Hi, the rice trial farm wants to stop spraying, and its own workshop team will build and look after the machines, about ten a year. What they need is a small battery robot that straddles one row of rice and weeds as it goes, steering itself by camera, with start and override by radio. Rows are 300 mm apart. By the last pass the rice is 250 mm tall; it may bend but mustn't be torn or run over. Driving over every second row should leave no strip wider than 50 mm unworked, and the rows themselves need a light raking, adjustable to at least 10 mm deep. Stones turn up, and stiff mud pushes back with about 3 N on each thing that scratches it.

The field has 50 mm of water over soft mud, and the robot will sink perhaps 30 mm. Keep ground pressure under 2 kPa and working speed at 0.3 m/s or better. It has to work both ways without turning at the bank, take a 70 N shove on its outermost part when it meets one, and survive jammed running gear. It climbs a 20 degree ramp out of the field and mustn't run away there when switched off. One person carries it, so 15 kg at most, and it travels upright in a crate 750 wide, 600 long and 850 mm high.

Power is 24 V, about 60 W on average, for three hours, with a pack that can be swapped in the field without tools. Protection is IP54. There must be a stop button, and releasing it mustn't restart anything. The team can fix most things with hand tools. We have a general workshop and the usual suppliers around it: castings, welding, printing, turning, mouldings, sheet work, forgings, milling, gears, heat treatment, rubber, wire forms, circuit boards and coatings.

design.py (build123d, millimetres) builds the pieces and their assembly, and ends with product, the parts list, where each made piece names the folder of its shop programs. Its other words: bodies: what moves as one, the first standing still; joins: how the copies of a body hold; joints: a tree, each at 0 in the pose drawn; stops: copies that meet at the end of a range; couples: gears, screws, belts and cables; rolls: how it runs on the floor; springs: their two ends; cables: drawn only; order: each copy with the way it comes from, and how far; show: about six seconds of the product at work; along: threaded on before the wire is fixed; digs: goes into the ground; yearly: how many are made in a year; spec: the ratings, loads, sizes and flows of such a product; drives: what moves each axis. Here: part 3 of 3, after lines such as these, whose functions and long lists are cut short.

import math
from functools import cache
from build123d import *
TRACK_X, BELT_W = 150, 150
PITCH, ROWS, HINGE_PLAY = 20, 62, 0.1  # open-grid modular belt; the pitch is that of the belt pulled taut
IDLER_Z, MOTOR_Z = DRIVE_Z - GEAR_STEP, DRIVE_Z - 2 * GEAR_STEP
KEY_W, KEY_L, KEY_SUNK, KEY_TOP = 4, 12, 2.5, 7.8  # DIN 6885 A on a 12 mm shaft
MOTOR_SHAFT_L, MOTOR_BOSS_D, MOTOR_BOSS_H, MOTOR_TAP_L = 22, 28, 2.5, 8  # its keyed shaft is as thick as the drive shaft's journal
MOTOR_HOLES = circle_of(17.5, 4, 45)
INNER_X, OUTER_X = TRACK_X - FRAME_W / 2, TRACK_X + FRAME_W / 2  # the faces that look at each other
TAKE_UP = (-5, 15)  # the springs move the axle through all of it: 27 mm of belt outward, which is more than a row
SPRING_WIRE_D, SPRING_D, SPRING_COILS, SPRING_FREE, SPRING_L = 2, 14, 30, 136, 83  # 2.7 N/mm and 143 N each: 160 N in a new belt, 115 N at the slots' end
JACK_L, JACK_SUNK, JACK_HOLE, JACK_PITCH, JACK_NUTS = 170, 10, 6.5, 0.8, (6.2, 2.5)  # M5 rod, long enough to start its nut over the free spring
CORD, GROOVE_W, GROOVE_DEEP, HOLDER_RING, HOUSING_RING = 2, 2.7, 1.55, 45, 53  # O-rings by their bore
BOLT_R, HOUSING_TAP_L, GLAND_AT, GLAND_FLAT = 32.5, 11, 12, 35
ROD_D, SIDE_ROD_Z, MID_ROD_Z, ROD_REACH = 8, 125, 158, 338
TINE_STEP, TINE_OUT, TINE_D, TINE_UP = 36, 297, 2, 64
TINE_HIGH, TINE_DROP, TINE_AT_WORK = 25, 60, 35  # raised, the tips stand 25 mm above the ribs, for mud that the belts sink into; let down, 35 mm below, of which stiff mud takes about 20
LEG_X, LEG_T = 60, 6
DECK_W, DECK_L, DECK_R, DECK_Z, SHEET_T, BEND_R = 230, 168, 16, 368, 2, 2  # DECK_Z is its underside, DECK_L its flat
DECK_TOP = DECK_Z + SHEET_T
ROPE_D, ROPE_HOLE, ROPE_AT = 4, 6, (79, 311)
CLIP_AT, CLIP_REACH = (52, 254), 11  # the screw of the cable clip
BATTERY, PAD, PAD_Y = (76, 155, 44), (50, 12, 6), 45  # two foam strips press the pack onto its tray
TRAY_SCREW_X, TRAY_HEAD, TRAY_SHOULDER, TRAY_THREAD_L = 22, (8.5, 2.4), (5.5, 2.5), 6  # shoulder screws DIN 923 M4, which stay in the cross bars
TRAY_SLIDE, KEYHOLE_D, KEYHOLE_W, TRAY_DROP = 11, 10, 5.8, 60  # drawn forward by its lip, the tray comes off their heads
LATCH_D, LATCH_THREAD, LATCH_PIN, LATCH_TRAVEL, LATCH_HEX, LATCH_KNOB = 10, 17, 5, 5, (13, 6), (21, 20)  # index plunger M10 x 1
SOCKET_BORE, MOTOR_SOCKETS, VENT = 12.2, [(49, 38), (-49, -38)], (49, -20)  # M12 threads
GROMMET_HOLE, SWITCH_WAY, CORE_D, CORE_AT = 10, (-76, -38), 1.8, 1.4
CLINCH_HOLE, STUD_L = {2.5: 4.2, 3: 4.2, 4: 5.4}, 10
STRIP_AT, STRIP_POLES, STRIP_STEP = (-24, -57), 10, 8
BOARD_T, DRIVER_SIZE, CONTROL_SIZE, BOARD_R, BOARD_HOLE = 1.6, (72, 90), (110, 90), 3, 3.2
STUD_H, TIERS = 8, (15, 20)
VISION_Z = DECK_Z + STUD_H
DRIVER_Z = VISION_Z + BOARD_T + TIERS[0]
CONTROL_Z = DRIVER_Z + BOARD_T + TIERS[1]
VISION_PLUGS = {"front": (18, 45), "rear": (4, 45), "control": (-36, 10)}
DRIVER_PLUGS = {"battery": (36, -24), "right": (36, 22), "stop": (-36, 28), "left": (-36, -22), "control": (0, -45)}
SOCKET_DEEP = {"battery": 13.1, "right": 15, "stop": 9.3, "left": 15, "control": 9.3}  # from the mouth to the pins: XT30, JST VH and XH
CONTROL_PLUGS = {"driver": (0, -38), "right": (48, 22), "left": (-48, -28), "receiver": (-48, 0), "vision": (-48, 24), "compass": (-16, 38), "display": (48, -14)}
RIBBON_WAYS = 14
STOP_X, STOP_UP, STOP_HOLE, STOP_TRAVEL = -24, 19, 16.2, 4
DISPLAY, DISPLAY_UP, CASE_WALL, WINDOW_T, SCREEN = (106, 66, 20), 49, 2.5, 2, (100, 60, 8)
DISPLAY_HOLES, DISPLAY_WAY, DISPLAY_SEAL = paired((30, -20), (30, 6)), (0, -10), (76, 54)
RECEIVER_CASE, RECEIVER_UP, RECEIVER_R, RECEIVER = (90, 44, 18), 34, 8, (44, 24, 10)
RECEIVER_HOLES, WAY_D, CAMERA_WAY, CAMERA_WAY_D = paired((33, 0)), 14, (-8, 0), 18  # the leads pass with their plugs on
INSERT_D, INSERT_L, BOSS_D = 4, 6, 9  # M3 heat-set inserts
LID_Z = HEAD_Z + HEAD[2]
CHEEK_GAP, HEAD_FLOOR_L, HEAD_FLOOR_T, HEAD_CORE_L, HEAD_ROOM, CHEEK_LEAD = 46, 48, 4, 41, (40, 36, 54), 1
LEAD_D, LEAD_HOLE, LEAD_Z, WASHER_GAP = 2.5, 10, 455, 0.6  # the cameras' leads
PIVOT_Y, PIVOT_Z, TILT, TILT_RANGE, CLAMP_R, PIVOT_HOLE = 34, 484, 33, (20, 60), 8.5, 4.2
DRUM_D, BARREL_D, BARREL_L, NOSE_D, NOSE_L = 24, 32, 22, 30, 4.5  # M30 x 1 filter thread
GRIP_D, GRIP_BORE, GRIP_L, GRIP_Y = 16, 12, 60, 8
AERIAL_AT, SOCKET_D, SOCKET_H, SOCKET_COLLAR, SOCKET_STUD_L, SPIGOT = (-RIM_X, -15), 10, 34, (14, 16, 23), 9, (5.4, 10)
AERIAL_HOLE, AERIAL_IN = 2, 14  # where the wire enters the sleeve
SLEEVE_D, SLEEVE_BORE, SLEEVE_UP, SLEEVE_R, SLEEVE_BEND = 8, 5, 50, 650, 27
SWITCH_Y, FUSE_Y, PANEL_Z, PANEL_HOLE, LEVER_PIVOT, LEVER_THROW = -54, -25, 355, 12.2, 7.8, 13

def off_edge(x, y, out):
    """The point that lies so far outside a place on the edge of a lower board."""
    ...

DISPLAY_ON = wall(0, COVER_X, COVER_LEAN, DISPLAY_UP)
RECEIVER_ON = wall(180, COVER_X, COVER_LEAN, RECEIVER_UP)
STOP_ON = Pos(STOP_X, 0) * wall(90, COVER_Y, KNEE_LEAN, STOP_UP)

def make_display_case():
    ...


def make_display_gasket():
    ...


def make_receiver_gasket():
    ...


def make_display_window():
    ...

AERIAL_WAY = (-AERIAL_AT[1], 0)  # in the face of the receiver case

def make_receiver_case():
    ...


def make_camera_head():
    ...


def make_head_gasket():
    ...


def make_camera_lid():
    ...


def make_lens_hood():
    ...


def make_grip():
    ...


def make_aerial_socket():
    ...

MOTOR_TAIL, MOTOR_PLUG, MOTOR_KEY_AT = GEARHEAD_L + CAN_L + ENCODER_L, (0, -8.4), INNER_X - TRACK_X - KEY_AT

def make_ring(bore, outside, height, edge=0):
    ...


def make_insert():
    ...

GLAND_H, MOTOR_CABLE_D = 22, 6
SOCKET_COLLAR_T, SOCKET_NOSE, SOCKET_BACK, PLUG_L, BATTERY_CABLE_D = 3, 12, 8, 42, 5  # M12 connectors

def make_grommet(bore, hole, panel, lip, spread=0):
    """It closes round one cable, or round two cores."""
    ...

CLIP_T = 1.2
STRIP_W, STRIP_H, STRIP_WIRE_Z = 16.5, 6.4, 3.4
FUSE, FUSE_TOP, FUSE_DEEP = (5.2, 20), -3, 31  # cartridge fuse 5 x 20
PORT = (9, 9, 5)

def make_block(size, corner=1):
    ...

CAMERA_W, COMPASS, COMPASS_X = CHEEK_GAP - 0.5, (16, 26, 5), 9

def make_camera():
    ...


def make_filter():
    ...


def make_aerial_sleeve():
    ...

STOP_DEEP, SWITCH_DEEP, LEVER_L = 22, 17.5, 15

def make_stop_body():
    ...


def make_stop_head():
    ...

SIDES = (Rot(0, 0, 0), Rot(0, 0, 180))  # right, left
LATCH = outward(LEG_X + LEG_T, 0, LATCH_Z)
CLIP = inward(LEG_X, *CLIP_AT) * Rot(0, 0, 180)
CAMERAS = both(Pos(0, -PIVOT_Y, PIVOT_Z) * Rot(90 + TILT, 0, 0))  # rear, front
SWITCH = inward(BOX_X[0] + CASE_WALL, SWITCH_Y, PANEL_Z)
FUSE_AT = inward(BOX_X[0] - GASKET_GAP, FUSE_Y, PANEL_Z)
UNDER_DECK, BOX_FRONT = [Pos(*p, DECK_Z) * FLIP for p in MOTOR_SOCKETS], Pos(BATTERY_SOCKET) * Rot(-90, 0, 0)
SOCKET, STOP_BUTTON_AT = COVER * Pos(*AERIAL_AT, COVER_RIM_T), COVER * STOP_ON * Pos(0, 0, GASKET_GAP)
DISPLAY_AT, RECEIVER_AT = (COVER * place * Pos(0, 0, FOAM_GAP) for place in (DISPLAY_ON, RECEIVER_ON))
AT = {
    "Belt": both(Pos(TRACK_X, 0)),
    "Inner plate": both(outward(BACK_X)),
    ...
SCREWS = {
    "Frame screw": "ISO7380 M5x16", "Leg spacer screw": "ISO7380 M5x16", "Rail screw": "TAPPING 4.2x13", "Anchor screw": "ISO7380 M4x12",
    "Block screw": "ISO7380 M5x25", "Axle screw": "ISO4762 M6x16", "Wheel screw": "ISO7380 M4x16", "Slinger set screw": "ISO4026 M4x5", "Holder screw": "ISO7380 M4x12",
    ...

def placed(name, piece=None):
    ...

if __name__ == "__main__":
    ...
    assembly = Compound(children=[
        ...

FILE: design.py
        *placed("Stop button", make_stop_body()),  # Stop button
        *placed("Stop button head", make_stop_head()),  # Stop button head
        *placed("Stop button nut", make_ring(16, 20, 4)),  # Stop button nut
        *placed("Display gasket", make_display_gasket()),  # Display gasket
        *placed("Receiver gasket", make_receiver_gasket()),  # Receiver gasket
        *placed("Display case", make_display_case()),  # Display case
        *placed("Display", make_block(SCREEN, 2)),  # Display
        *placed("Display window", make_display_window()),  # Display window
        *placed("Receiver case", make_receiver_case()),  # Receiver case
        *placed("Receiver", make_block(RECEIVER)),  # Receiver
        *placed("Case insert", make_insert()),  # Case insert
        *placed("Case screw"),  # Case screw
        *placed("Head gasket", make_head_gasket()),  # Head gasket
        *placed("Camera head", make_camera_head()),  # Camera head
        *placed("Head insert", make_insert()),  # Head insert
        *placed("Head screw"),  # Head screw
        *placed("Lead seal", make_grommet(LEAD_D, LEAD_HOLE, (HEAD_CORE_L - HEAD_ROOM[1]) / 2, 0.8)),  # Lead seal
        *placed("Compass", make_block(COMPASS)),  # Compass
        *placed("Camera", make_camera()),  # Camera
        *placed("Lens hood", make_lens_hood()),  # Lens hood
        *placed("Filter", make_filter()),  # Filter
        *placed("Wave washer", make_ring(4.3, 9, WASHER_GAP)),  # Wave washer
        *placed("Pivot screw"),  # Pivot screw
        *placed("Tilt clamp screw"),  # Tilt clamp screw
        *placed("Camera lid", make_camera_lid()),  # Camera lid
        *placed("Lid screw"),  # Lid screw
        *placed("Grip", make_grip()),  # Grip
        *placed("Aerial socket", make_aerial_socket()),  # Aerial socket
        *placed("Aerial sleeve", make_aerial_sleeve()),  # Aerial sleeve
    ])


# ---------------------------------------------------------------- the product
ALU, SHEET_ALU, STAINLESS, ACETAL = "aluminium 6061-T6", "aluminium 5052-H32", "stainless steel 420", "acetal (POM)"
STRONG_ALU, SPRING_WIRE, BLUE = "aluminium 7075-T6", "stainless spring steel 301", "#2f6fc0 anodised aluminium"
GEARMOTOR = "planetary gear motor 42 mm, 24 V, 110 rpm, 2.7 N m, encoder, keyed 12 mm shaft in two ball bearings for 360 N sideways"
KEY = f"parallel key DIN6885 A 4 x 4 x {KEY_L}, steel C45"
CONNECTORS = {"Motor": "M12 Y-coded, four 6 A contacts in pairs and four for signals", "Battery": "M12 L-coded, 16 A 63 V"}
TOGGLE = "short sealed toggle switch with M12 bush and wire leads, on-off, 15 A 30 V DC, IP67"
PLUNGER = "index plunger M10x1, pin 5, travel 5, no rest position, stainless"
STOP_BUTTON = "short sealed emergency stop button for a 16 mm hole, latching, 1 NC, 3 A 24 V, IP65"


def thread(d, pitch, start, end, male=False):
    return {"male": male, "d": d, "pitch": pitch, "from": list(start), "to": list(end)}


def bought(name, material, finish, grams, *threads, **more):
    return {"bought": name, "material": material, "finish": finish, "grams": grams, **({"threads": list(threads)} if threads else {}), **more}


MADE = {
    "Inner plate": (ALU, "aluminium"), "Outer plate": (ALU, "white paint"), "Frame spacer": (ALU, "aluminium"), "Leg spacer": (ALU, "aluminium"),
    "Slide rail": ("HDPE", "black plastic"), "Tension anchor": (ALU, "aluminium"), "Tension block": (ALU, "aluminium"), "Tension axle": (STAINLESS, "stainless steel"), "Fixed axle": (STAINLESS, "stainless steel"),
    "Wheel hub": (ALU, "aluminium"), "Wheel": (ACETAL, "white plastic"), "Drive shaft": (STAINLESS, "stainless steel"), "Sprocket": (ACETAL, "black plastic"),
    "Slinger": (ALU, "aluminium"), "Bearing holder": (ALU, "aluminium"), "Bearing cup": (ALU, "aluminium"), "Shaft gear": ("steel C45", "steel"),
    "Idler gear": ("steel C45", "steel"), "Motor gear": ("steel C45", "steel"), "Gear gasket": ("rubber NBR", "black rubber"), "Gear cover": (ALU, "aluminium"),
    "Motor housing": (ALU, "aluminium"), "Motor cap": (ALU, "white paint"), "Rod holder": (ALU, "aluminium"), "Side rod": (STRONG_ALU, BLUE), "Middle rod": (STRONG_ALU, BLUE),
    "Side tine": (SPRING_WIRE, "stainless steel"), "Middle tine": (SPRING_WIRE, "stainless steel"), "Leg": (ALU, "aluminium"),
    "Cross bar": (ALU, "aluminium"), "Deck": (SHEET_ALU, "aluminium"), "Battery pad": ("foam", "black foam"), "Battery tray": (SHEET_ALU, "aluminium"),
    "Switch box": ("PA12", "black plastic"), "Driver board": ("FR4", "green plastic"), "Control board": ("FR4", "green plastic"), "Cover gasket": ("foam", "light grey foam"),
    "Cover": ("PETG", "clear"), "Display case": ("PA12", "white plastic"), "Display window": ("acrylic", "clear"), "Receiver case": ("PA12", "#e8e2c8 plastic"),
    "Head gasket": ("foam", "black foam"), "Camera head": ("PA12", "black plastic"), "Lens hood": (ALU, "aluminium"), "Camera lid": (SHEET_ALU, "#3c4658 paint"),
    "Grip": ("PVC", "white plastic"), "Aerial socket": (ALU, "aluminium"), "Display gasket": ("foam", "light grey foam"), "Receiver gasket": ("foam", "light grey foam"),
    "Switch box gasket": ("foam", "black foam"), "Tension spring": ("stainless steel 304", "stainless steel"), "Jack sleeve": (ACETAL, "black plastic"), "Tie block": (ALU, "aluminium"),
}

PIECES = {name: {"folder": name.lower().replace(" ", "_"), "material": material, "finish": finish} for name, (material, finish) in MADE.items()}
PIECES["Motor gear"]["folder"] = PIECES["Shaft gear"]["folder"]
PIECES |= {name: {"bought": size, "finish": "stainless steel"} for name, size in SCREWS.items()}
PIECES |= {name: {"bought": size, "finish": "stainless steel"} for name, size in {"Jack screw": f"ROD M5x{JACK_L}", "Jack nut": "ISO7040 M5", "Jack jam nut": "ISO4035 M5", "Latch nut": "ISO4035 M10x1"}.items()}
PIECES |= {name: {"bought": size} for name, size in {
    "Thrust washer": "NYLON M10", "Rim nut": "CLINCH M3", "Strip nut": "CLINCH M2.5", "Switch box stud": f"STUD M3x{STUD_L}", "Switch box nut": "ISO4032 M3",
    "Aerial nut": "CLINCH M4", "Deck standoff": f"STANDOFF M3x{STUD_H}",
    "Holder O ring": f"ORING {HOLDER_RING}x{CORD}", "Housing O ring": f"ORING {HOUSING_RING}x{CORD}", "Bearing outer ring": "BEARING 6001", "Bearing inner ring": "BEARING 6001",
    "Motor gland": "GLAND M12", "Cap O ring": f"ORING {HOUSING_RING}x{CORD}", "Case insert": f"INSERT M3x{INSERT_L}", "Head insert": f"INSERT M3x{INSERT_L}"}.items()}
PIECES |= {
    "Belt": bought(f"modular plastic belt {BELT_W} wide, open-grid chain of {ROWS} rows at {PITCH} pitch with its hinge rods", "PP", "black plastic", 650),
    "Tray screw": bought("slotted pan head screw with shoulder DIN 923 M4 x 2.5, A2", "stainless steel 304", "stainless steel", 2, thread(4, 0.7, (0, 0, -TRAY_SHOULDER[1]), (0, 0, -TRAY_SHOULDER[1] - TRAY_THREAD_L), male=True)),
    "Latch body": bought(PLUNGER, "stainless steel 303", "stainless steel", 10, thread(LATCH_D, 1, (0, 0, -1), (0, 0, -LATCH_THREAD), male=True)),
    "Latch plunger": bought(PLUNGER, "stainless steel pin with a pa6 knob", "black plastic", 10),
    "Wheel bush": bought("plain sleeve bush 10 x 12 x 15, plastic", "filled pa6 with solid lubricant", "dark grey plastic", 0.75),
    "Hub seal": bought("rotary shaft seal 10 x 16 x 4, single lip without spring, nbr", "rubber", "black rubber", 0.9),
    "Idler bush": bought("flanged plain bush 8 x 10 x 7.5, flange 15, plastic", "filled pa6 with solid lubricant", "dark grey plastic", 0.45),
    "Shaft seal": bought("rotary shaft seal 15 x 30 x 7, type AS, nbr, stainless spring", "rubber", "black rubber", 8.2),
    **{name: bought(KEY, "steel C45", "bright steel", 1.4) for name in ("Shaft key", "Motor key")},
    "Idler pin": bought("hardened dowel pin 8 h6 x 24, steel, ground, form of ISO 8734", "hardened steel, 60 HRC", "ground steel", 9.47),
    "Gearhead": bought(GEARMOTOR, "steel and zinc", "steel", 350, *[thread(4, 0.7, (*p, 0), (*p, -MOTOR_TAP_L)) for p in MOTOR_HOLES]),
    "Motor": bought(GEARMOTOR, "zinc steel", "grey zinc steel", 352),
    "Motor shaft": bought(GEARMOTOR, "steel C45", "steel", 25),
    "Cable clip": bought("nylon P-clip 6 mm, 10 wide, M4, black", "pa6", "black plastic", 0.65, flexible=True),
    "Vent": bought("membrane vent plug M12 x 1.5, IP68", "pa6", "light grey plastic", 2.5, thread(12, 1.5, (0, 0, 0), (0, 0, -8), male=True)),
    "Gland nut": bought("gland locknut M12 x 1.5, nylon", "pa6", "light grey plastic", 1, thread(12, 1.5, (0, 0, 0), (0, 0, 5))),
    "Grommet": bought(f"two-way sealing grommet for a {GROMMET_HOLE} mm hole and 1.8 mm cores, 2 mm panel", "rubber", "black rubber", 0.9, flexible=True),

    **{f"{name} socket": bought(f"sealed panel socket {kind}, IP67, with wires", "brass and pa6", "nickel", 12, thread(12, 1.5, (0, 0, 0), (0, 0, -SOCKET_BACK), male=True),
                                thread(12, 1, (0, 0, SOCKET_COLLAR_T), (0, 0, SOCKET_NOSE), male=True)) for name, kind in CONNECTORS.items()},
    **{f"{name} plug": bought(f"moulded cable plug {kind}, IP67", "TPU and brass", "black plastic", 14, thread(12, 1, (0, 0, 0), (0, 0, SOCKET_NOSE - SOCKET_COLLAR_T))) for name, kind in CONNECTORS.items()},
    "Rim spacer": bought("round spacer M3 x 2, bore 3.2, outside 6, nylon", "pa6", "natural white nylon", 0.046),
    "Wave washer": bought("light wave spring washer 9 x 4.3 x 0.2, 40 N at 0.6 high", "stainless spring steel 301", "stainless steel", 0.08, flexible=True),
    "Lead seal": bought("split sealing grommet for a 10 mm hole and a 2.5 mm cable, EPDM", "rubber", "black rubber", 0.8, flexible=True),
    "Battery": bought("sealed lithium-ion battery pack 24 V 10 Ah, with protection board (BMS, short-circuit cut-off), thermistor and one lead for load and charger", "lithium cells", "black plastic", 1100),
    "Main switch": bought(TOGGLE, "thermoset plastic and brass", "black plastic", 21, thread(12, 1, (0, 0, 0.5), (0, 0, 12), male=True)),
    "Main switch lever": bought(TOGGLE, "brass", "#2f6fc0 plastic", 5.5),
    "Panel nut": bought("thin panel nut M12x1, hexagon 14, 2.5 thick, brass", "brass", "nickel", 1.3, thread(12, 1, (0, 0, 0), (0, 0, 2.5))),
    "Panel seal": bought("sealing washer 12 x 15 x 1, NBR", "rubber", "black rubber", 0.1, flexible=True),
    "Fuse holder": bought("sealed panel fuse holder for 5 x 20 with a sprung foot contact, M12, 16 A 250 V, IP67", "pa6 and brass", "black plastic", 6, thread(12, 1, (0, 0, 0), (0, 0, -12), male=True), thread(8, 1, (0, 0, 3), (0, 0, FUSE_TOP - 1))),
    "Fuse cap": bought("sealed screw cap for a 5 x 20 panel fuse holder", "pa6 and brass", "black plastic", 2, thread(8, 1, (0, 0, 3), (0, 0, FUSE_TOP), male=True)),
    "Fuse": bought("ceramic cartridge fuse 5 x 20, 15 A slow, 125 V DC", "ceramic and brass", "nickel", 1),
    "Heat pad": bought("self-adhesive thermal gap pad 36 x 36 x 1, 3 W/mK", "silicone", "light grey rubber", 3),
    "Terminal strip": bought("terminal strip, 10 poles, 2.5 mm2, 450 V, 24 A", "pa6 and brass", "white plastic", 22),
    **{name: bought(f"brass spacer pillar M3, {h} long, male and female ends", "brass", "brass", grams, thread(3, 0.5, (0, 0, 0), (0, 0, -6), male=True), thread(3, 0.5, (0, 0, h), (0, 0, h - 7)))
       for name, h, grams in zip(("Lower standoff", "Upper standoff"), TIERS, (3.3, 4.45))},
    "Vision computer": bought("single-board vision computer 5 V 4 W, with a heat spreader underneath, and two camera ports and a serial port on its edges", "FR4", "green plastic", 60),
    "Stop button": bought(STOP_BUTTON, "pa6", "black plastic", 9, thread(16, 1, (0, 0, -0.5), (0, 0, -9.5), male=True)),
    "Stop button seal": bought("sealing washer 16 x 20 x 1 for a panel button, NBR", "rubber", "black rubber", 0.2, flexible=True),
    "Stop button head": bought(STOP_BUTTON, "pa6", "red plastic", 6),
    "Stop button nut": bought("fixing ring M16 x 1 for a panel button", "pa6", "black plastic", 0.6, thread(16, 1, (0, 0, 0), (0, 0, 4))),
    "Display": bought("serial graphic display module 4 inch, 5 V 0.5 W", "glass and FR4", "#1c2430 plastic", 60),
    "Receiver": bought("radio control receiver, six channels, 5 V 0.1 W, with aerial wire", "ABS", "black plastic", 12),
    "Compass": bought("compass and tilt sensor module, I2C, 5 V 0.1 W", "FR4", "green plastic", 3),
    "Camera": bought("sealed colour camera 5 V 0.6 W, IP67, with M30 x 1 lens thread", "aluminium and glass", "black plastic", 55, thread(NOSE_D, 1, (0, 0, BARREL_L), (0, 0, BARREL_L + NOSE_L), male=True),
                     *[thread(d, pitch, (s * CAMERA_W / 2, y, 0), (s * (CAMERA_W / 2 - 10), y, 0)) for d, pitch, y in ((4, 0.7, 0), (3, 0.5, -CLAMP_R)) for s in (1, -1)]),
    "Filter": bought("polarising filter glass 38 x 2", "glass", "#1a2230 glass", 5.6),
    "Aerial sleeve": bought("polyurethane tube 8 x 5", "TPU", "#e8c414 plastic", 13, flexible=True),
}


def copies(name, side=None):
    """The names of a piece's copies, or of those on one side (0 right, 1 left)."""
    names = [f"{name}-{k + 1}" for k in range(len(AT[name]))]
    return names if side is None else names[side * len(names) // 2:(side + 1) * len(names) // 2]


def half(names, k):
    return names[k * len(names) // 2:(k + 1) * len(names) // 2]


def where(copy):
    name, number = copy.rsplit("-", 1)
    return AT[name][int(number) - 1]


def point(place, *at):
    return [round(v, 3) for v in (place * Pos(*at or (0, 0, 0))).position]


def way(place, *direction):
    return [round(a - b, 4) + 0.0 for a, b in zip((place * Pos(*direction)).position, place.position)]


def joined(first, second, how):
    """Each copy of the first with the copy of the second that it belongs to."""
    return [[copy, second[k * len(second) // len(first)], how] for k, copy in enumerate(first)]


def hinge(name, carrier, at, axis, **more):
    return {"name": name, "type": "hinge", "on": carrier, "moves": name, "at": point(at), "axis": axis, **more}


BODIES, JOINTS, COUPLES, STOPS, DRIVES, PRESSING = {"frame": ["Deck-1"]}, [], [], [], [], []
FORWARD = [-1, 0, 0]  # a wheel that turns about this rolls toward +y
for k, side in enumerate(("right", "left")):
    def of(*names):
        return [copy for name in names for copy in copies(name, k)]

    drive, idler, motor, tension = (f"{side} {name}" for name in ("drive", "idler", "motor shaft", "tension"))
    BODIES[drive] = of("Drive shaft", "Sprocket", "Slinger", "Slinger set screw", "Bearing inner ring", "Shaft key", "Shaft gear", "Shaft gear set screw")
    BODIES[idler] = of("Idler gear", "Idler bush")
    BODIES[motor] = of("Motor shaft", "Motor gear", "Motor gear set screw", "Motor key")
    BODIES[tension] = of("Tension axle", "Tension block", "Block screw", "Jack screw", "Jack jam nut") + half(of("Thrust washer"), 0)
    JOINTS += [hinge(name, "frame", where(BODIES[name][0]), FORWARD) for name in (drive, idler, motor)]
    # The belt's pull holds the axle against the springs. They outpull a jam's 122 N until the belt has grown by a row, which is then taken out.
    # At the slots' end a jam presses the axle back 2.5 mm, and the belt needs 5.1 to climb a tooth.
    JOINTS += [{"name": tension, "type": "slide", "on": "frame", "moves": tension, "at": point(where(of("Wheel hub")[0])), "axis": way(SIDES[k], 0, 1, 0), "range": list(TAKE_UP), "holds_by": "load"}]
    STOPS += [{"joint": tension, "at": TAKE_UP[0], "between": of("Tension axle", "Inner plate")}, {"joint": tension, "at": TAKE_UP[1], "between": [of("Jack nut")[0], of("Tension anchor")[0]]}]
    COUPLES += [{"follows": idler, "drive": drive, "ratio": -1, "between": of("Idler gear", "Shaft gear")}, {"follows": motor, "drive": idler, "ratio": -1, "between": of("Motor gear", "Idler gear")}]
    for n, end in enumerate(("front", "rear") if side == "right" else ("rear", "front")):
        wheel = f"{side} {end} wheel"
        BODIES[wheel] = [copy for name in ("Wheel hub", "Wheel bush", "Hub seal", "Wheel", "Wheel screw") for copy in half(of(name), n)]
        JOINTS += [hinge(wheel, "frame" if n else tension, where(BODIES[wheel][0]), FORWARD)]
        COUPLES += [{"follows": wheel, "drive": drive, "between": list(pair), "belt": of("Belt")[0]} for pair in zip(half(of("Wheel"), n), of("Sprocket"))]
    for name, spring, nut in zip(("inner", "outer"), of("Tension spring"), of("Jack nut")):
        jack = f"{side} {name} jack"
        BODIES[jack] = [nut]  # at work it stands off its anchor; screwed in, it draws the axle back so that the belt can be opened
        JOINTS += [{"name": jack, "type": "screw", "on": tension, "moves": jack, "at": point(where(nut)), "axis": way(where(nut), 0, 0, -1), "pitch": JACK_PITCH,
                    "range": [0, 360 * (TAKE_UP[1] - TAKE_UP[0]) / JACK_PITCH], "after": {tension: TAKE_UP[0]}}]
        PRESSING += [{"copy": spring, "from": [tension, point(where(spring))], "to": ["frame", point(where(spring), 0, 0, SPRING_L)]}]
    DRIVES += [{"joint": drive, "by": of("Motor", "Motor shaft"), "rated": 2.6, "peak": 5.5, "speed": 660, "brake": False}]  # the controller holds the rated current; behind it the bridge chops at 6.5 A, about 6 A in the mean

for k, end in enumerate(("rear", "front")):
    tilt, ends = f"{end} camera tilt", [angle - TILT for angle in TILT_RANGE]
    BODIES[tilt] = [copy for name in ("Camera", "Lens hood", "Filter", "Wave washer", "Pivot screw", "Tilt clamp screw") for copy in copies(name, k)]
    JOINTS += [hinge(tilt, "frame", CAMERAS[k], way(CAMERAS[k], 1, 0, 0), range=ends, holds_by=[copies("Wave washer", k)[0], "Camera head-1"])]
    STOPS += [{"joint": tilt, "at": at, "between": [BODIES[tilt][-1], "Camera head-1"]} for at in ends]

TINES = {f"tine {k + 1}": copy for k, copy in enumerate(copies("Side tine") + copies("Middle tine"))}
for (name, copy), screw in zip(TINES.items(), copies("Tine set screw")):
    BODIES[name] = [copy]
    JOINTS += [{"name": name, "type": "slide", "on": "frame", "moves": name, "at": point(where(copy), 0, 0, -TINE_UP), "axis": [0, 0, -1], "range": [-0.5, TINE_DROP], "comes_out": True, "holds_by": [screw, copy]}]

# The pack is changed without a tool: unscrew its plug, pull the latch, draw the tray forward under the pack, and lower both.
BODIES |= {"latch": ["Latch plunger-1"], "tray": ["Battery tray-1"]}
JOINTS += [{"name": "latch", "type": "slide", "on": "frame", "moves": "latch", "at": point(LATCH), "axis": way(LATCH, 0, 0, 1), "range": [0, LATCH_TRAVEL], "holds_by": ["Latch plunger-1", "Latch body-1"]},
           {"name": "tray", "type": "slide", "on": "frame", "moves": "tray", "at": point(where("Battery tray-1")), "axis": [0, 1, 0], "range": [0, TRAY_SLIDE],
            "after": {"latch": LATCH_TRAVEL}, "holds_by": ["Latch plunger-1", "Battery tray-1"]}]
STOPS += [{"joint": "tray", "at": at, "between": ["Battery tray-1", copy]} for at, copy in ((0, "Tray screw-1"), (TRAY_SLIDE, "Cross bar-1"))]

BODIES |= {"stop button": ["Stop button head-1"], "main switch": ["Main switch lever-1"]}
JOINTS += [{"name": "stop button", "type": "slide", "on": "frame", "moves": "stop button", "at": point(STOP_BUTTON_AT), "axis": way(STOP_ON, 0, 0, -1), "range": [0, STOP_TRAVEL], "holds_by": ["Stop button head-1", "Stop button-1"]},
           hinge("main switch", "frame", where("Main switch lever-1"), way(SWITCH, 0, -1, 0), range=[0, 2 * LEVER_THROW], holds_by=["Main switch lever-1", "Main switch-1"])]

SEATS = [seat for pair in zip(copies("Bearing holder"), copies("Bearing cup")) for seat in pair]
CLINCHED = [copy for name in ("Rim nut", "Strip nut", "Aerial nut", "Deck standoff") for copy in copies(name)]
JOINS = [
    *joined(copies("Bearing outer ring"), SEATS, "press"), *joined(copies("Shaft seal"), SEATS, "press"), *joined(copies("Wheel bush"), copies("Wheel hub"), "press"),
    *joined(copies("Hub seal"), copies("Wheel hub"), "press"), *joined(copies("Idler bush"), copies("Idler gear"), "press"), *joined(copies("Idler pin"), copies("Inner plate"), "press"),
    *joined(copies("Bearing inner ring"), copies("Drive shaft"), "glue"),  # retaining compound, of the kind that can be drawn off
    *joined(CLINCHED + copies("Switch box stud"), ["Deck-1"], "press"),  # clinched: the sheet flows into their grooves
    *joined(copies("Head insert"), ["Camera head-1"], "press"),  # all inserts are knurled and melted in
    *joined(copies("Case insert"), ["Display case-1"] * len(DISPLAY_HOLES) + ["Receiver case-1"] * len(RECEIVER_HOLES), "press"),
    ["Aerial sleeve-1", "Aerial socket-1", "press"],  # stretched over the barb
    *joined(copies("Filter"), copies("Lens hood"), "glue"), ["Display window-1", "Display case-1", "glue"], ["Receiver-1", "Receiver case-1", "glue"], ["Compass-1", "Camera head-1", "glue"], ["Heat pad-1", "Deck-1", "glue"],
    *joined(copies("Battery pad"), ["Deck-1"], "glue"),
    ["Grip-1", "Camera lid-1", "rests"],  # the rope runs through it
]


# ---------------------------------------------------------------- order of assembly
def put(names, come=(0, 0, 1), travel=30):
    return [{"put": list(names), "from": list(come), "travel": travel}]


def led(names, *moves):
    return [{"put": list(names), "path": [list(move) for move in moves]}]


def fit(names, travel=30, back=False):
    """Each copy comes along its own axis, as a screw does; those that come the same way share a step."""
    ways = [way(where(copy), 0, 0, -1 if back else 1) for copy in names]
    return [step for k, come in enumerate(ways) if come not in ways[:k] for step in put([copy for copy, w in zip(names, ways) if w == come], come, travel)]


def group(name, *steps):
    return [{"group": name, "steps": [step for some in steps for step in some]}]


def first(*names):
    return [{"put": list(names)}]


def track_unit(k, side):
    def of(name, n=None):
        return copies(name, k) if n is None else half(copies(name, k), n)

    def built(name, come, travel):
        return put([f"@{side} {name}"], come, travel)

    out, into, behind = way(SIDES[k], 1, 0, 0), way(SIDES[k], -1, 0, 0), way(SIDES[k], 0, -1, 0)
    steps = []
    for n, (seat, come) in enumerate((("Bearing holder", out), ("Bearing cup", into))):
        steps += group(f"{side} {seat.lower()}", first(*of(seat)), put(of("Bearing outer ring", n) + of("Bearing inner ring", n), come), put(of("Shaft seal", n), come), [] if n else put(of("Holder O ring"), into))
    for n, (name, axle) in enumerate((("tensioned wheels", "Tension axle"), ("fixed wheels", "Fixed axle"))):
        steps += group(f"{side} {name}", first(*of("Wheel hub", n)), fit(of("Wheel bush", n)), fit(of("Hub seal", n)), fit(of("Wheel", n)), fit(of("Wheel screw", n)), put(of(axle), out, 125), fit(of("Thrust washer", n)))
    steps += group(f"{side} idler gear", first(*of("Idler gear")), fit(of("Idler bush")))
    for n, name in enumerate(("inner jack", "outer jack")):
        steps += group(f"{side} {name}", first(*of("Tension block", n)), fit(of("Jack screw", n)),
                       *[put(of(piece, n), behind, JACK_L) for piece in ("Jack jam nut", "Tension spring", "Jack sleeve", "Tension anchor", "Jack nut")])
    steps += group(f"{side} cap", first(*of("Motor cap")), put(of("Cap O ring"), into))
    steps += group(f"{side} leg", first(*of("Leg")), fit(of("Cable clip") + of("Tie block")), fit(of("Clip screw") + of("Tie block screw")))
    steps += group(f"{side} shaft", first(*of("Drive shaft")), fit(of("Sprocket"), 70), fit(of("Slinger"), 60), fit(of("Slinger set screw")))
    steps += group(f"{side} housing", first(*of("Motor housing")), put(of("Housing O ring", 0), into), put(of("Housing O ring", 1), out), fit(of("Motor gland")))
    steps += group(f"{side} outer plate", first(*of("Outer plate")), built("bearing cup", into, 30), fit(of("Cup screw")), put(of("Slide rail", 1), into), fit(of("Rail screw", 1)),
                   built("outer jack", out, 30), fit(of("Anchor screw", 1)), put(of("Rod holder"), out), fit(of("Rod holder screw")))
    return steps + group(
        f"{side} track", first(*of("Inner plate")), put(of("Idler pin"), into), put(of("Leg spacer"), into), fit(of("Leg spacer screw")), built("inner jack", into, 30), fit(of("Anchor screw", 0)),
        put(of("Slide rail", 0), out), fit(of("Rail screw", 0)), built("bearing holder", out, 30), fit(of("Holder screw")),
        built("shaft", out, 45), led([f"@{side} housing"], way(SIDES[k], 2, 0, 0), (0, 0, -12), way(SIDES[k], 130, 0, 0)), put(of("Gearhead") + of("Motor") + of("Motor shaft"), out, 150), fit(of("Motor screw")),
        fit(of("Shaft key")), put(of("Shaft gear"), into), fit(of("Shaft gear set screw")), built("idler gear", into, 30), fit(of("Motor key")), put(of("Motor gear"), into), fit(of("Motor gear set screw")),
        put(of("Gear gasket"), into), put(of("Gear cover"), into), fit(of("Gear cover screw") + of("Housing screw")),
        put(of("Frame spacer"), out), fit(of("Frame screw", 0)), built("fixed wheels", out, 30), fit(of("Axle screw", 0)), built("tensioned wheels", out, 30),
        built("outer plate", out, 40), built("cap", out, 30), fit(of("Cap screw") + of("Frame screw", 1) + of("Axle screw", 1)),
        fit(of("Block screw")), put(of("Side rod"), out), fit(of("Rod set screw")), built("leg", into, 30), fit(of("Leg screw")))


UP, DOWN, RIGHT, LEFT = (0, 0, 1), (0, 0, -1), (1, 0, 0), (-1, 0, 0)
ORDER = [
    *track_unit(0, "right"), *track_unit(1, "left"),
    *group("switch box", first("Switch box-1"), fit(["Battery socket-1"]), led(copies("Gland nut")[-1:], (0, -8, 0), (0, 0, 45)), led(["Main switch-1", "Main switch lever-1"], (13, 0, 0), (0, 2.5, 0), (13, 0, 0), (0, 0, 30)),
           *[led([ring], (-11, 0, 0), (0, -2.5, 0), (-25, 0, 0)) for ring in ("Panel seal-1", "Panel nut-1")],
           fit(["Panel seal-2"]), fit(["Fuse holder-1"], 40), led(["Panel nut-2"], (32, 0, 0), (0, 0, 30)), put(["Switch box gasket-1"])),
    *group("deck", first("Deck-1"), put(CLINCHED, DOWN), put(copies("Switch box stud")), fit(copies("Motor socket") + copies("Vent")), fit(copies("Gland nut")[:-1]),
           put(copies("Grommet")), put(["@switch box"], DOWN), fit(copies("Switch box nut")), put(["Terminal strip-1"]), fit(copies("Strip screw")), put(copies("Battery pad"), DOWN)),
    *group("display", first("Display case-1"), fit(copies("Case insert")[:len(DISPLAY_HOLES)]), fit(["Display-1"]), fit(["Display window-1"])),
    *group("receiver", first("Receiver case-1"), fit(copies("Case insert")[len(DISPLAY_HOLES):]), fit(["Receiver-1"])),
    *[step for k, end in enumerate(("rear", "front")) for step in group(f"{end} camera", first(*copies("Camera", k)), fit(copies("Lens hood", k)), fit(copies("Filter", k)))],
    *group("camera head", first("Camera head-1"), fit(copies("Head insert")), fit(["Compass-1"], 60), fit(copies("Lead seal")), put(["@rear camera"], (0, -1, 0)), put(["@front camera"], (0, 1, 0)),
           fit(copies("Wave washer")), fit(copies("Pivot screw") + copies("Tilt clamp screw")), put(["Camera lid-1"]), fit(copies("Lid screw"))),
    *group("cover", first("Cover-1"), fit(["Display gasket-1", "Receiver gasket-1"]), put(["@display"], way(DISPLAY_ON, 0, 0, 1)), put(["@receiver"], way(RECEIVER_ON, 0, 0, 1)), fit(copies("Case screw")),
           put(["Head gasket-1"]), put(["@camera head"]), fit(copies("Head screw")), put(["Stop button seal-1"], way(STOP_ON, 0, 0, 1), 40), put(["Stop button-1", "Stop button head-1"], way(STOP_ON, 0, 0, 1), 40), fit(["Stop button nut-1"], 32)),
    *first("@right track"), *put(copies("Cross bar") + ["Middle rod-1"], LEFT), *fit(copies("Cross bar screw", 0)), *put(["@left track"], LEFT), *fit(copies("Cross bar screw", 1) + copies("Tie screw")),
    *fit(["Latch body-1", "Latch plunger-1"]), *fit(["Latch nut-1"]), *fit(copies("Tray screw")), *put(["@deck"], UP, 50), *fit(copies("Deck screw")), *fit(copies("Motor plug"), 15),
    *put(["Battery-1"], DOWN, TRAY_DROP), {"put": ["Battery tray-1"], "path": [[0, TRAY_SLIDE, 0], [0, 0, -TRAY_DROP]], "aside": {"Latch plunger-1": [LATCH_TRAVEL, 0, 0]}},
    *put(["Heat pad-1"]), *put(["Vision computer-1"]), *fit(copies("Lower standoff")), *put(["Driver board-1"]), *fit(copies("Upper standoff")), *put(["Control board-1"]), *fit(copies("Board screw")),
    *put(["Cover gasket-1"], UP, 60), *put(copies("Rim spacer")), *put(["@cover"], UP, 70), *fit(copies("Cover screw") + ["Aerial socket-1"]), *put(["Aerial sleeve-1"]), *put(["Grip-1"]),
    *[{"put": [belt], "in_place": "wound"} for belt in copies("Belt")],
    *put(TINES.values(), DOWN, TINE_UP + 10), *fit(copies("Tine set screw")), *fit(["Fuse-1"]), *fit(["Fuse cap-1"]), *fit(["Battery plug-1"], 15),
]


# ---------------------------------------------------------------- cables
def cable(d, colour, *points, ends_on="frame", of="plastic"):
    """A cable through the points; at each it runs from the point before toward the point after."""
    points = [Vector(p) for p in points]
    ways = [((b - p).normalized() if b != p else Vector()) + ((p - a).normalized() if a != p else Vector()) for a, p, b in zip(points[:1] + points, points, points[1:] + points[-1:])]
    through = [["frame", [round(v, 2) for v in p], [round(v, 3) for v in w.normalized()]] for p, w in zip(points, ways)]
    through[-1][0] = ends_on
    return {"d": d, "finish": f"{colour} {of}", "through": through}


def lead(d, colour, *corners, ends_on="frame"):
    """A cable that runs straight from corner to corner, and takes each on a radius of three diameters."""
    corners = [Vector(p) for p in corners]
    ways = [(b - a).normalized() for a, b in zip(corners, corners[1:])]
    run = [(corners[0], ways[0])]
    for corner, before, after in zip(corners[1:], ways, ways[1:]):
        back = 3 * d * math.tan(math.radians(before.get_angle(after)) / 2)
        run += [(p, w) for p, w in ((corner - before * back, before), (corner + after * back, after)) if (p - run[-1][0]).dot(w) > 0.3]
    through = [["frame", [round(v, 2) for v in p], [round(v, 3) for v in w]] for p, w in run + [(corners[-1], ways[-1])]]
    through[-1][0] = ends_on
    return {"d": d, "finish": f"{colour} plastic", "through": through}


def from_side(place, z, inside, out, aside=0):
    """The last stretch of a lead, level into a plug on the edge of a lower board."""
    x, y = place
    along = (x, y + aside) if abs(x) == DRIVER_SIZE[0] / 2 else (x + aside, y)
    return [(*off_edge(*along, reach), z) for reach in (out, -inside)]


def driver(name, out, aside=0):
    return from_side(DRIVER_PLUGS[name], DRIVER_Z + BOARD_T + 3, SOCKET_DEEP[name], out, aside)


def vision(name, out):
    return from_side(VISION_PLUGS[name], VISION_Z + BOARD_T + PORT[2] / 2, 0, out)


LEAD_TOP, LEAD_X = 432, 60.5  # where the leads pass over and beside the control board


def control(name, dy=0, dx=0):
    """The last stretch of a lead, straight down into its plug."""
    x, y = CONTROL_PLUGS[name]
    return (x + dx, y + dy, LEAD_TOP), (x + dx, y + dy, CONTROL_Z + BOARD_T)


def pole(n, side, out=0):
    """The mouth of a pole of the terminal strip, counted from the right."""
    return STRIP_AT[0] + ((STRIP_POLES - 1) / 2 - n) * STRIP_STEP, STRIP_AT[1] + side * (STRIP_W / 2 - 2 + out), DECK_TOP + STRIP_WIRE_Z


def turned_round(points, k):
    return [(-x, -y, z) if k else (x, y, z) for x, y, z in points]


GLAND_X, CLIP_CABLE = INNER_X + GLAND_AT, point(CLIP, CLIP_REACH, 0, MOTOR_CABLE_D / 2 + CLIP_T)
CABLE_END, WIRES_Z, TAIL_Z = (GLAND_X, GLAND_FLAT - 4, MOTOR_Z), DECK_Z + SOCKET_BACK, DECK_Z - SOCKET_COLLAR_T - PLUG_L
PLUG_X, PLUG_Z = INNER_X + MOTOR_TAIL + 2.2, MOTOR_Z + MOTOR_PLUG[1]
CABLES = []
for k, side in enumerate(("right", "left")):
    run = [*[(*MOTOR_SOCKETS[0], TAIL_Z + z) for z in (10, 0, -4)], (52, 50, 294), (*CLIP_CABLE[:2], 266), CLIP_CABLE, (*CLIP_CABLE[:2], 240), (55, 76, 206), (64, 92, 178), (84, 97, MOTOR_Z + 2),
           (GLAND_X - 5, 88, MOTOR_Z), (GLAND_X, 68, MOTOR_Z), (GLAND_X, GLAND_FLAT + GLAND_H, MOTOR_Z), CABLE_END]
    CABLES += [cable(MOTOR_CABLE_D, "black", *turned_round(run, k))]
    for colour, dz in (("red", 1.7), ("black", 0), ("grey", -1.7)):  # two motor cores and the encoder's lead
        z = MOTOR_Z + dz
        CABLES += [cable(1.5, colour, *turned_round([(GLAND_X, CABLE_END[1], z), (GLAND_X, 28, z), (GLAND_X + 5, 23.2, z), (GLAND_X + 20, 23.2, z), (195, 22.8, z - 2), (212, 22, z - 5), (221, 20.5, PLUG_Z + dz),
                                                     (PLUG_X, 14, PLUG_Z + dz * 0.9), (PLUG_X, 7, PLUG_Z + dz * 0.9)], k))]
    s, (x, y) = -1 if k else 1, MOTOR_SOCKETS[k]
    for colour, n in (("red", 1), ("black", -1)):
        wire_x = x - s * n * CORE_AT
        plug = driver(side, abs(wire_x) - DRIVER_SIZE[0] / 2, 2 * s * n)
        CABLES += [lead(CORE_D, colour, (wire_x, y, WIRES_Z), (wire_x, y, plug[0][2]), *plug)]
    plug = control(side)
    CABLES += [lead(2, "grey", (x, y + 3.5 * s, WIRES_Z), (x, y + 3.5 * s, 386), (s * LEAD_X, plug[0][1], 408), (s * LEAD_X, *plug[0][1:]), *plug)]

(PACK_X, PACK_Y, PACK_Z), WAY_X, WAY_Y = point(BOX_FRONT, 0, 0, -SOCKET_BACK), [SWITCH_WAY[0] + s * CORE_AT for s in (1, -1)], SWITCH_WAY[1]
FUSE_TAGS, SWITCH_TAGS = [point(FUSE_AT, x, 0, 1 - FUSE_DEEP) for x in (-3, 3)], [point(SWITCH, x, 0, -SWITCH_DEEP) for x in (-9.5, 9.5)]
CABLES += [
    lead(BATTERY_CABLE_D, "black", (-BATTERY[0] / 2, 36, 343), (PACK_X + 30, 36, 343), (PACK_X + 30, 72, PACK_Z), (PACK_X, 72, PACK_Z), point(where("Battery plug-1"), 0, 0, PLUG_L - 10)),
    lead(CORE_D, "red", (PACK_X + CORE_AT, PACK_Y, PACK_Z), (PACK_X + CORE_AT, FUSE_TAGS[0][1], PACK_Z), (WAY_X[0], FUSE_TAGS[0][1], PACK_Z), (WAY_X[0], *FUSE_TAGS[0][1:]), FUSE_TAGS[0]),
    lead(CORE_D, "red", FUSE_TAGS[1], (-79, *FUSE_TAGS[1][1:]), (-80, SWITCH_TAGS[0][1], 350), (-88, *SWITCH_TAGS[0][1:]), SWITCH_TAGS[0]),
    lead(CORE_D, "orange", SWITCH_TAGS[1], (WAY_X[1], *SWITCH_TAGS[1][1:]), (WAY_X[1], WAY_Y, 358), (WAY_X[1], WAY_Y, 383), (-62, -54, 387), (12, -57, 387), (46, -57, 384), (42, -70.5, 374), pole(0, -1, 7.3), pole(0, -1)),
    lead(CORE_D, "white", (PACK_X - CORE_AT, PACK_Y, PACK_Z), (PACK_X - CORE_AT, WAY_Y, PACK_Z), (WAY_X[0], WAY_Y, PACK_Z), (WAY_X[0], WAY_Y, 389), (-63, -51, 390), (0, -51, 390), (32, -62, 381), (24, -70, 378), pole(1, -1, 7.3), pole(1, -1)),
    *[lead(CORE_D, colour, pole(n, 1), pole(n, 1, 6 + 2.2 * n), (30, -47.5 + 2.2 * n, pole(n, 1)[2]), (60 + 3 * n, -48 + n, 378), *driver("battery", 24 + 3 * n, 2.5 - 5 * n)) for n, colour in enumerate(("orange", "white"))],
]
for s in (1, -1):
    tag, plug = point(STOP_BUTTON_AT, 4 * s, 0, 1 - STOP_DEEP), driver("stop", 14 - s, 1.25 * s)
    CABLES += [lead(1.4, "yellow", tag, (tag[0], 45.6 + s, tag[2]), (plug[0][0], 45.6 + s, tag[2]), *plug)]
for n in (k - (RIBBON_WAYS - 1) / 2 for k in range(RIBBON_WAYS)):
    CABLES += [lead(1.2, "#d5dde6", *driver("control", 13, 2.5 * n)[::-1], (1.27 * n - 4, -58, 406), (1.27 * n - 4, -49, LEAD_TOP), *control("driver", 0, 2.5 * n))]

CABLES += [
    lead(2, "grey", *vision("control", 10)[::-1], (-46, VISION_PLUGS["control"][1], 396), (-LEAD_X, 18, 408), (-LEAD_X, *control("vision")[0][1:]), *control("vision")),
    lead(2, "white", *control("display")[::-1], (LEAD_X, *control("display")[0][1:]), *[point(DISPLAY_AT, *DISPLAY_WAY, z) for z in (-14, DISPLAY[2] - SCREEN[2])]),
    *[lead(1.2, colour, *control("receiver", dy)[::-1], (-LEAD_X, dy, LEAD_TOP), *[point(RECEIVER_AT, -dy, 0, z) for z in (-14, RECEIVER_CASE[2] - CASE_WALL - RECEIVER[2])])
      for colour, dy in (("white", -2.5), ("red", 0), ("black", 2.5))],
    lead(1.6, "white", *control("compass")[::-1], (-13, 0, LEAD_TOP), (-13, 0, 468), (COMPASS_X, 0, 478), point(AT["Compass"][0], 0, 0, COMPASS[2])),
    cable(1.2, "black", *[point(RECEIVER_AT, *AERIAL_WAY, RECEIVER_CASE[2] + z) for z in (-CASE_WALL, 2)],
          *[point(SOCKET, x, 0, SOCKET_H + z) for x, z in ((8, AERIAL_IN - 1), (3, AERIAL_IN), (0, AERIAL_IN + 4), (0, SLEEVE_UP))]),
    cable(1.5, "black", point(SOCKET, -SOCKET_D / 2, 0, 12), (-117, -17, 383), (-122, -21, 372), point(FUSE_AT, 0, 7, 7), of="rope"),  # the fuse cap's lanyard
]
for k, end in enumerate(("rear", "front")):
    s, x = 2 * k - 1, VISION_PLUGS[end][0]
    CABLES += [lead(LEAD_D, "black", *vision(end, 15)[::-1], (x, 60, 406), (x, 46, 427), (2 * k - 4, s * 4, 427), (0, s * 4, LEAD_Z), (0, s * 29, LEAD_Z),
                    *[point(CAMERAS[k], 0, -r, 3) for r in (DRUM_D / 2 + 5, DRUM_D / 2)], ends_on=f"{end} camera tilt")]

GRIP_Z = LID_Z + SHEET_T + GRIP_D / 2
KNOT = [(63, 94, 338), (57, 95, 320), (53, 85, ROPE_AT[1]), (LEG_X + LEG_T / 2, *ROPE_AT), (72, 84, 315), (69, 93, 333)]
TAUT = [(62, 94, 352), (58, 92, 372), (29, 63, 464), (11, 49, GRIP_Z - 7)]
SLACK = {1: [(65, 102, 338), (63, 111, 323), (61, 119, 334), (59, 108, 362), (57, 93, 386), (54, 74, 446), (30, 62, 498), (9, 52, GRIP_Z + 12)],
         -1: [(65, 102, 337), (64, 107, 320), (63, 114, 310), (62, 120, 321), (60, 112, 358), (56, 94, 384), *TAUT[2:]]}
for s in (1, -1):
    rear, front = [(s * x, -y, z) for x, y, z in KNOT + TAUT], [(s * x, y, z) for x, y, z in KNOT + SLACK[s]]
    CABLES += [cable(ROPE_D, "#b8352a", *rear, (s * 2.5, GRIP_Y - GRIP_L / 2 - 4, GRIP_Z - 1), (s * 2.5, GRIP_Y, GRIP_Z - 1), (s * 2.5, GRIP_Y + GRIP_L / 2, GRIP_Z), *front[::-1], of="rope")]

product = {
    "name": "Paddy field weeding robot",
    "yearly": 10,
    "pieces": PIECES,
    "bodies": BODIES,
    "joins": JOINS,
    "joints": JOINTS,
    "stops": STOPS,
    "couples": COUPLES,
    "springs": PRESSING,
    "digs": list(TINES.values()),
    "rolls": {"along": [0, 1, 0], "wheels": [[name, *[copy for copy in BODIES[name] if copy.startswith("Wheel-")]] for name in BODIES if name.endswith("wheel")], "driven_by": "right front wheel"},
    "drives": DRIVES,
    # Battery rail: 24 V (29.4 full), 10 Ah pack with BMS -> its plug at the front of the switch box -> 15 A fuse and main switch -> terminal strip -> driver board, by 1 mm2 ETFE cores.
    #   12 A peak, 2.5 A in use. The pack comes out with its latched tray, and is charged off the robot.
    # Motor rail: 24 V behind a 16 A DC relay, which closes only after 100 ohms have charged the rail. The controller measures the rail, and won't start if it fails to fall.
    #   Right and left motor: a DRV8873 bridge each, with dead time, braking and its own 6.5 A limit; the controller reads its current output and holds 2.8 A, the motor's rating; 1 mm2 cores of the black cable, through its plug under the deck.
    #   No holding brakes: with the power off or after a stop, a second relay shorts each motor through 1 ohm.
    # Stop button (NC, yellow pair): it opens the coils of both relays and clears a latch, which turns the bridges off. Releasing it starts nothing: only a new start from the radio sets the latch.
    # Logic rail: 5 V, 2 A from the 36 V converter on the driver board, whose input is damped by 2.2 ohms and 47 uF; by the pale ribbon to the control board.
    #   Right and left encoder: inputs of the ATmega328P, by four cores of the same black cable. Receiver: pulse input, three cores. Compass and display: I2C, white leads.
    #   Vision computer: 5 V 0.8 A and a serial line, grey lead. Both cameras: its camera ports, black leads. No fan: it is cooled through the deck and the legs.
    "cables": CABLES,
    "order": ORDER,
    "show": [
        {"move": {name: TINE_AT_WORK for name in TINES}, "seconds": 0.5},
        {"move": {"right drive": 540, "left drive": 540}, "seconds": 2.3, "steady": True},
        {"move": {"rear camera tilt": 24, "front camera tilt": 24}, "seconds": 1},
        {"move": {"right drive": 0, "left drive": 0}, "seconds": 2.3, "steady": True},
    ],
    "spec": {"size": [676, 512, 755], "grams": 11000, "volts": 24, "watts": 60, "ip": 54, "run_hours": 3,
             "loads": [{"joint": "right drive", "newton_metres": 5.5},  # a jammed belt
                       {"on": "Side rod-1", "newtons": 70, "way": [0, -1, 0], "at": [ROD_REACH - 3, 0, SIDE_ROD_Z]},  # against a bank, until the belts slip
                       {"on": "Middle tine-2", "newtons": 3, "way": [0, -1, 0], "at": [0, 0, TINE_HIGH]}]},  # in stiff mud
}
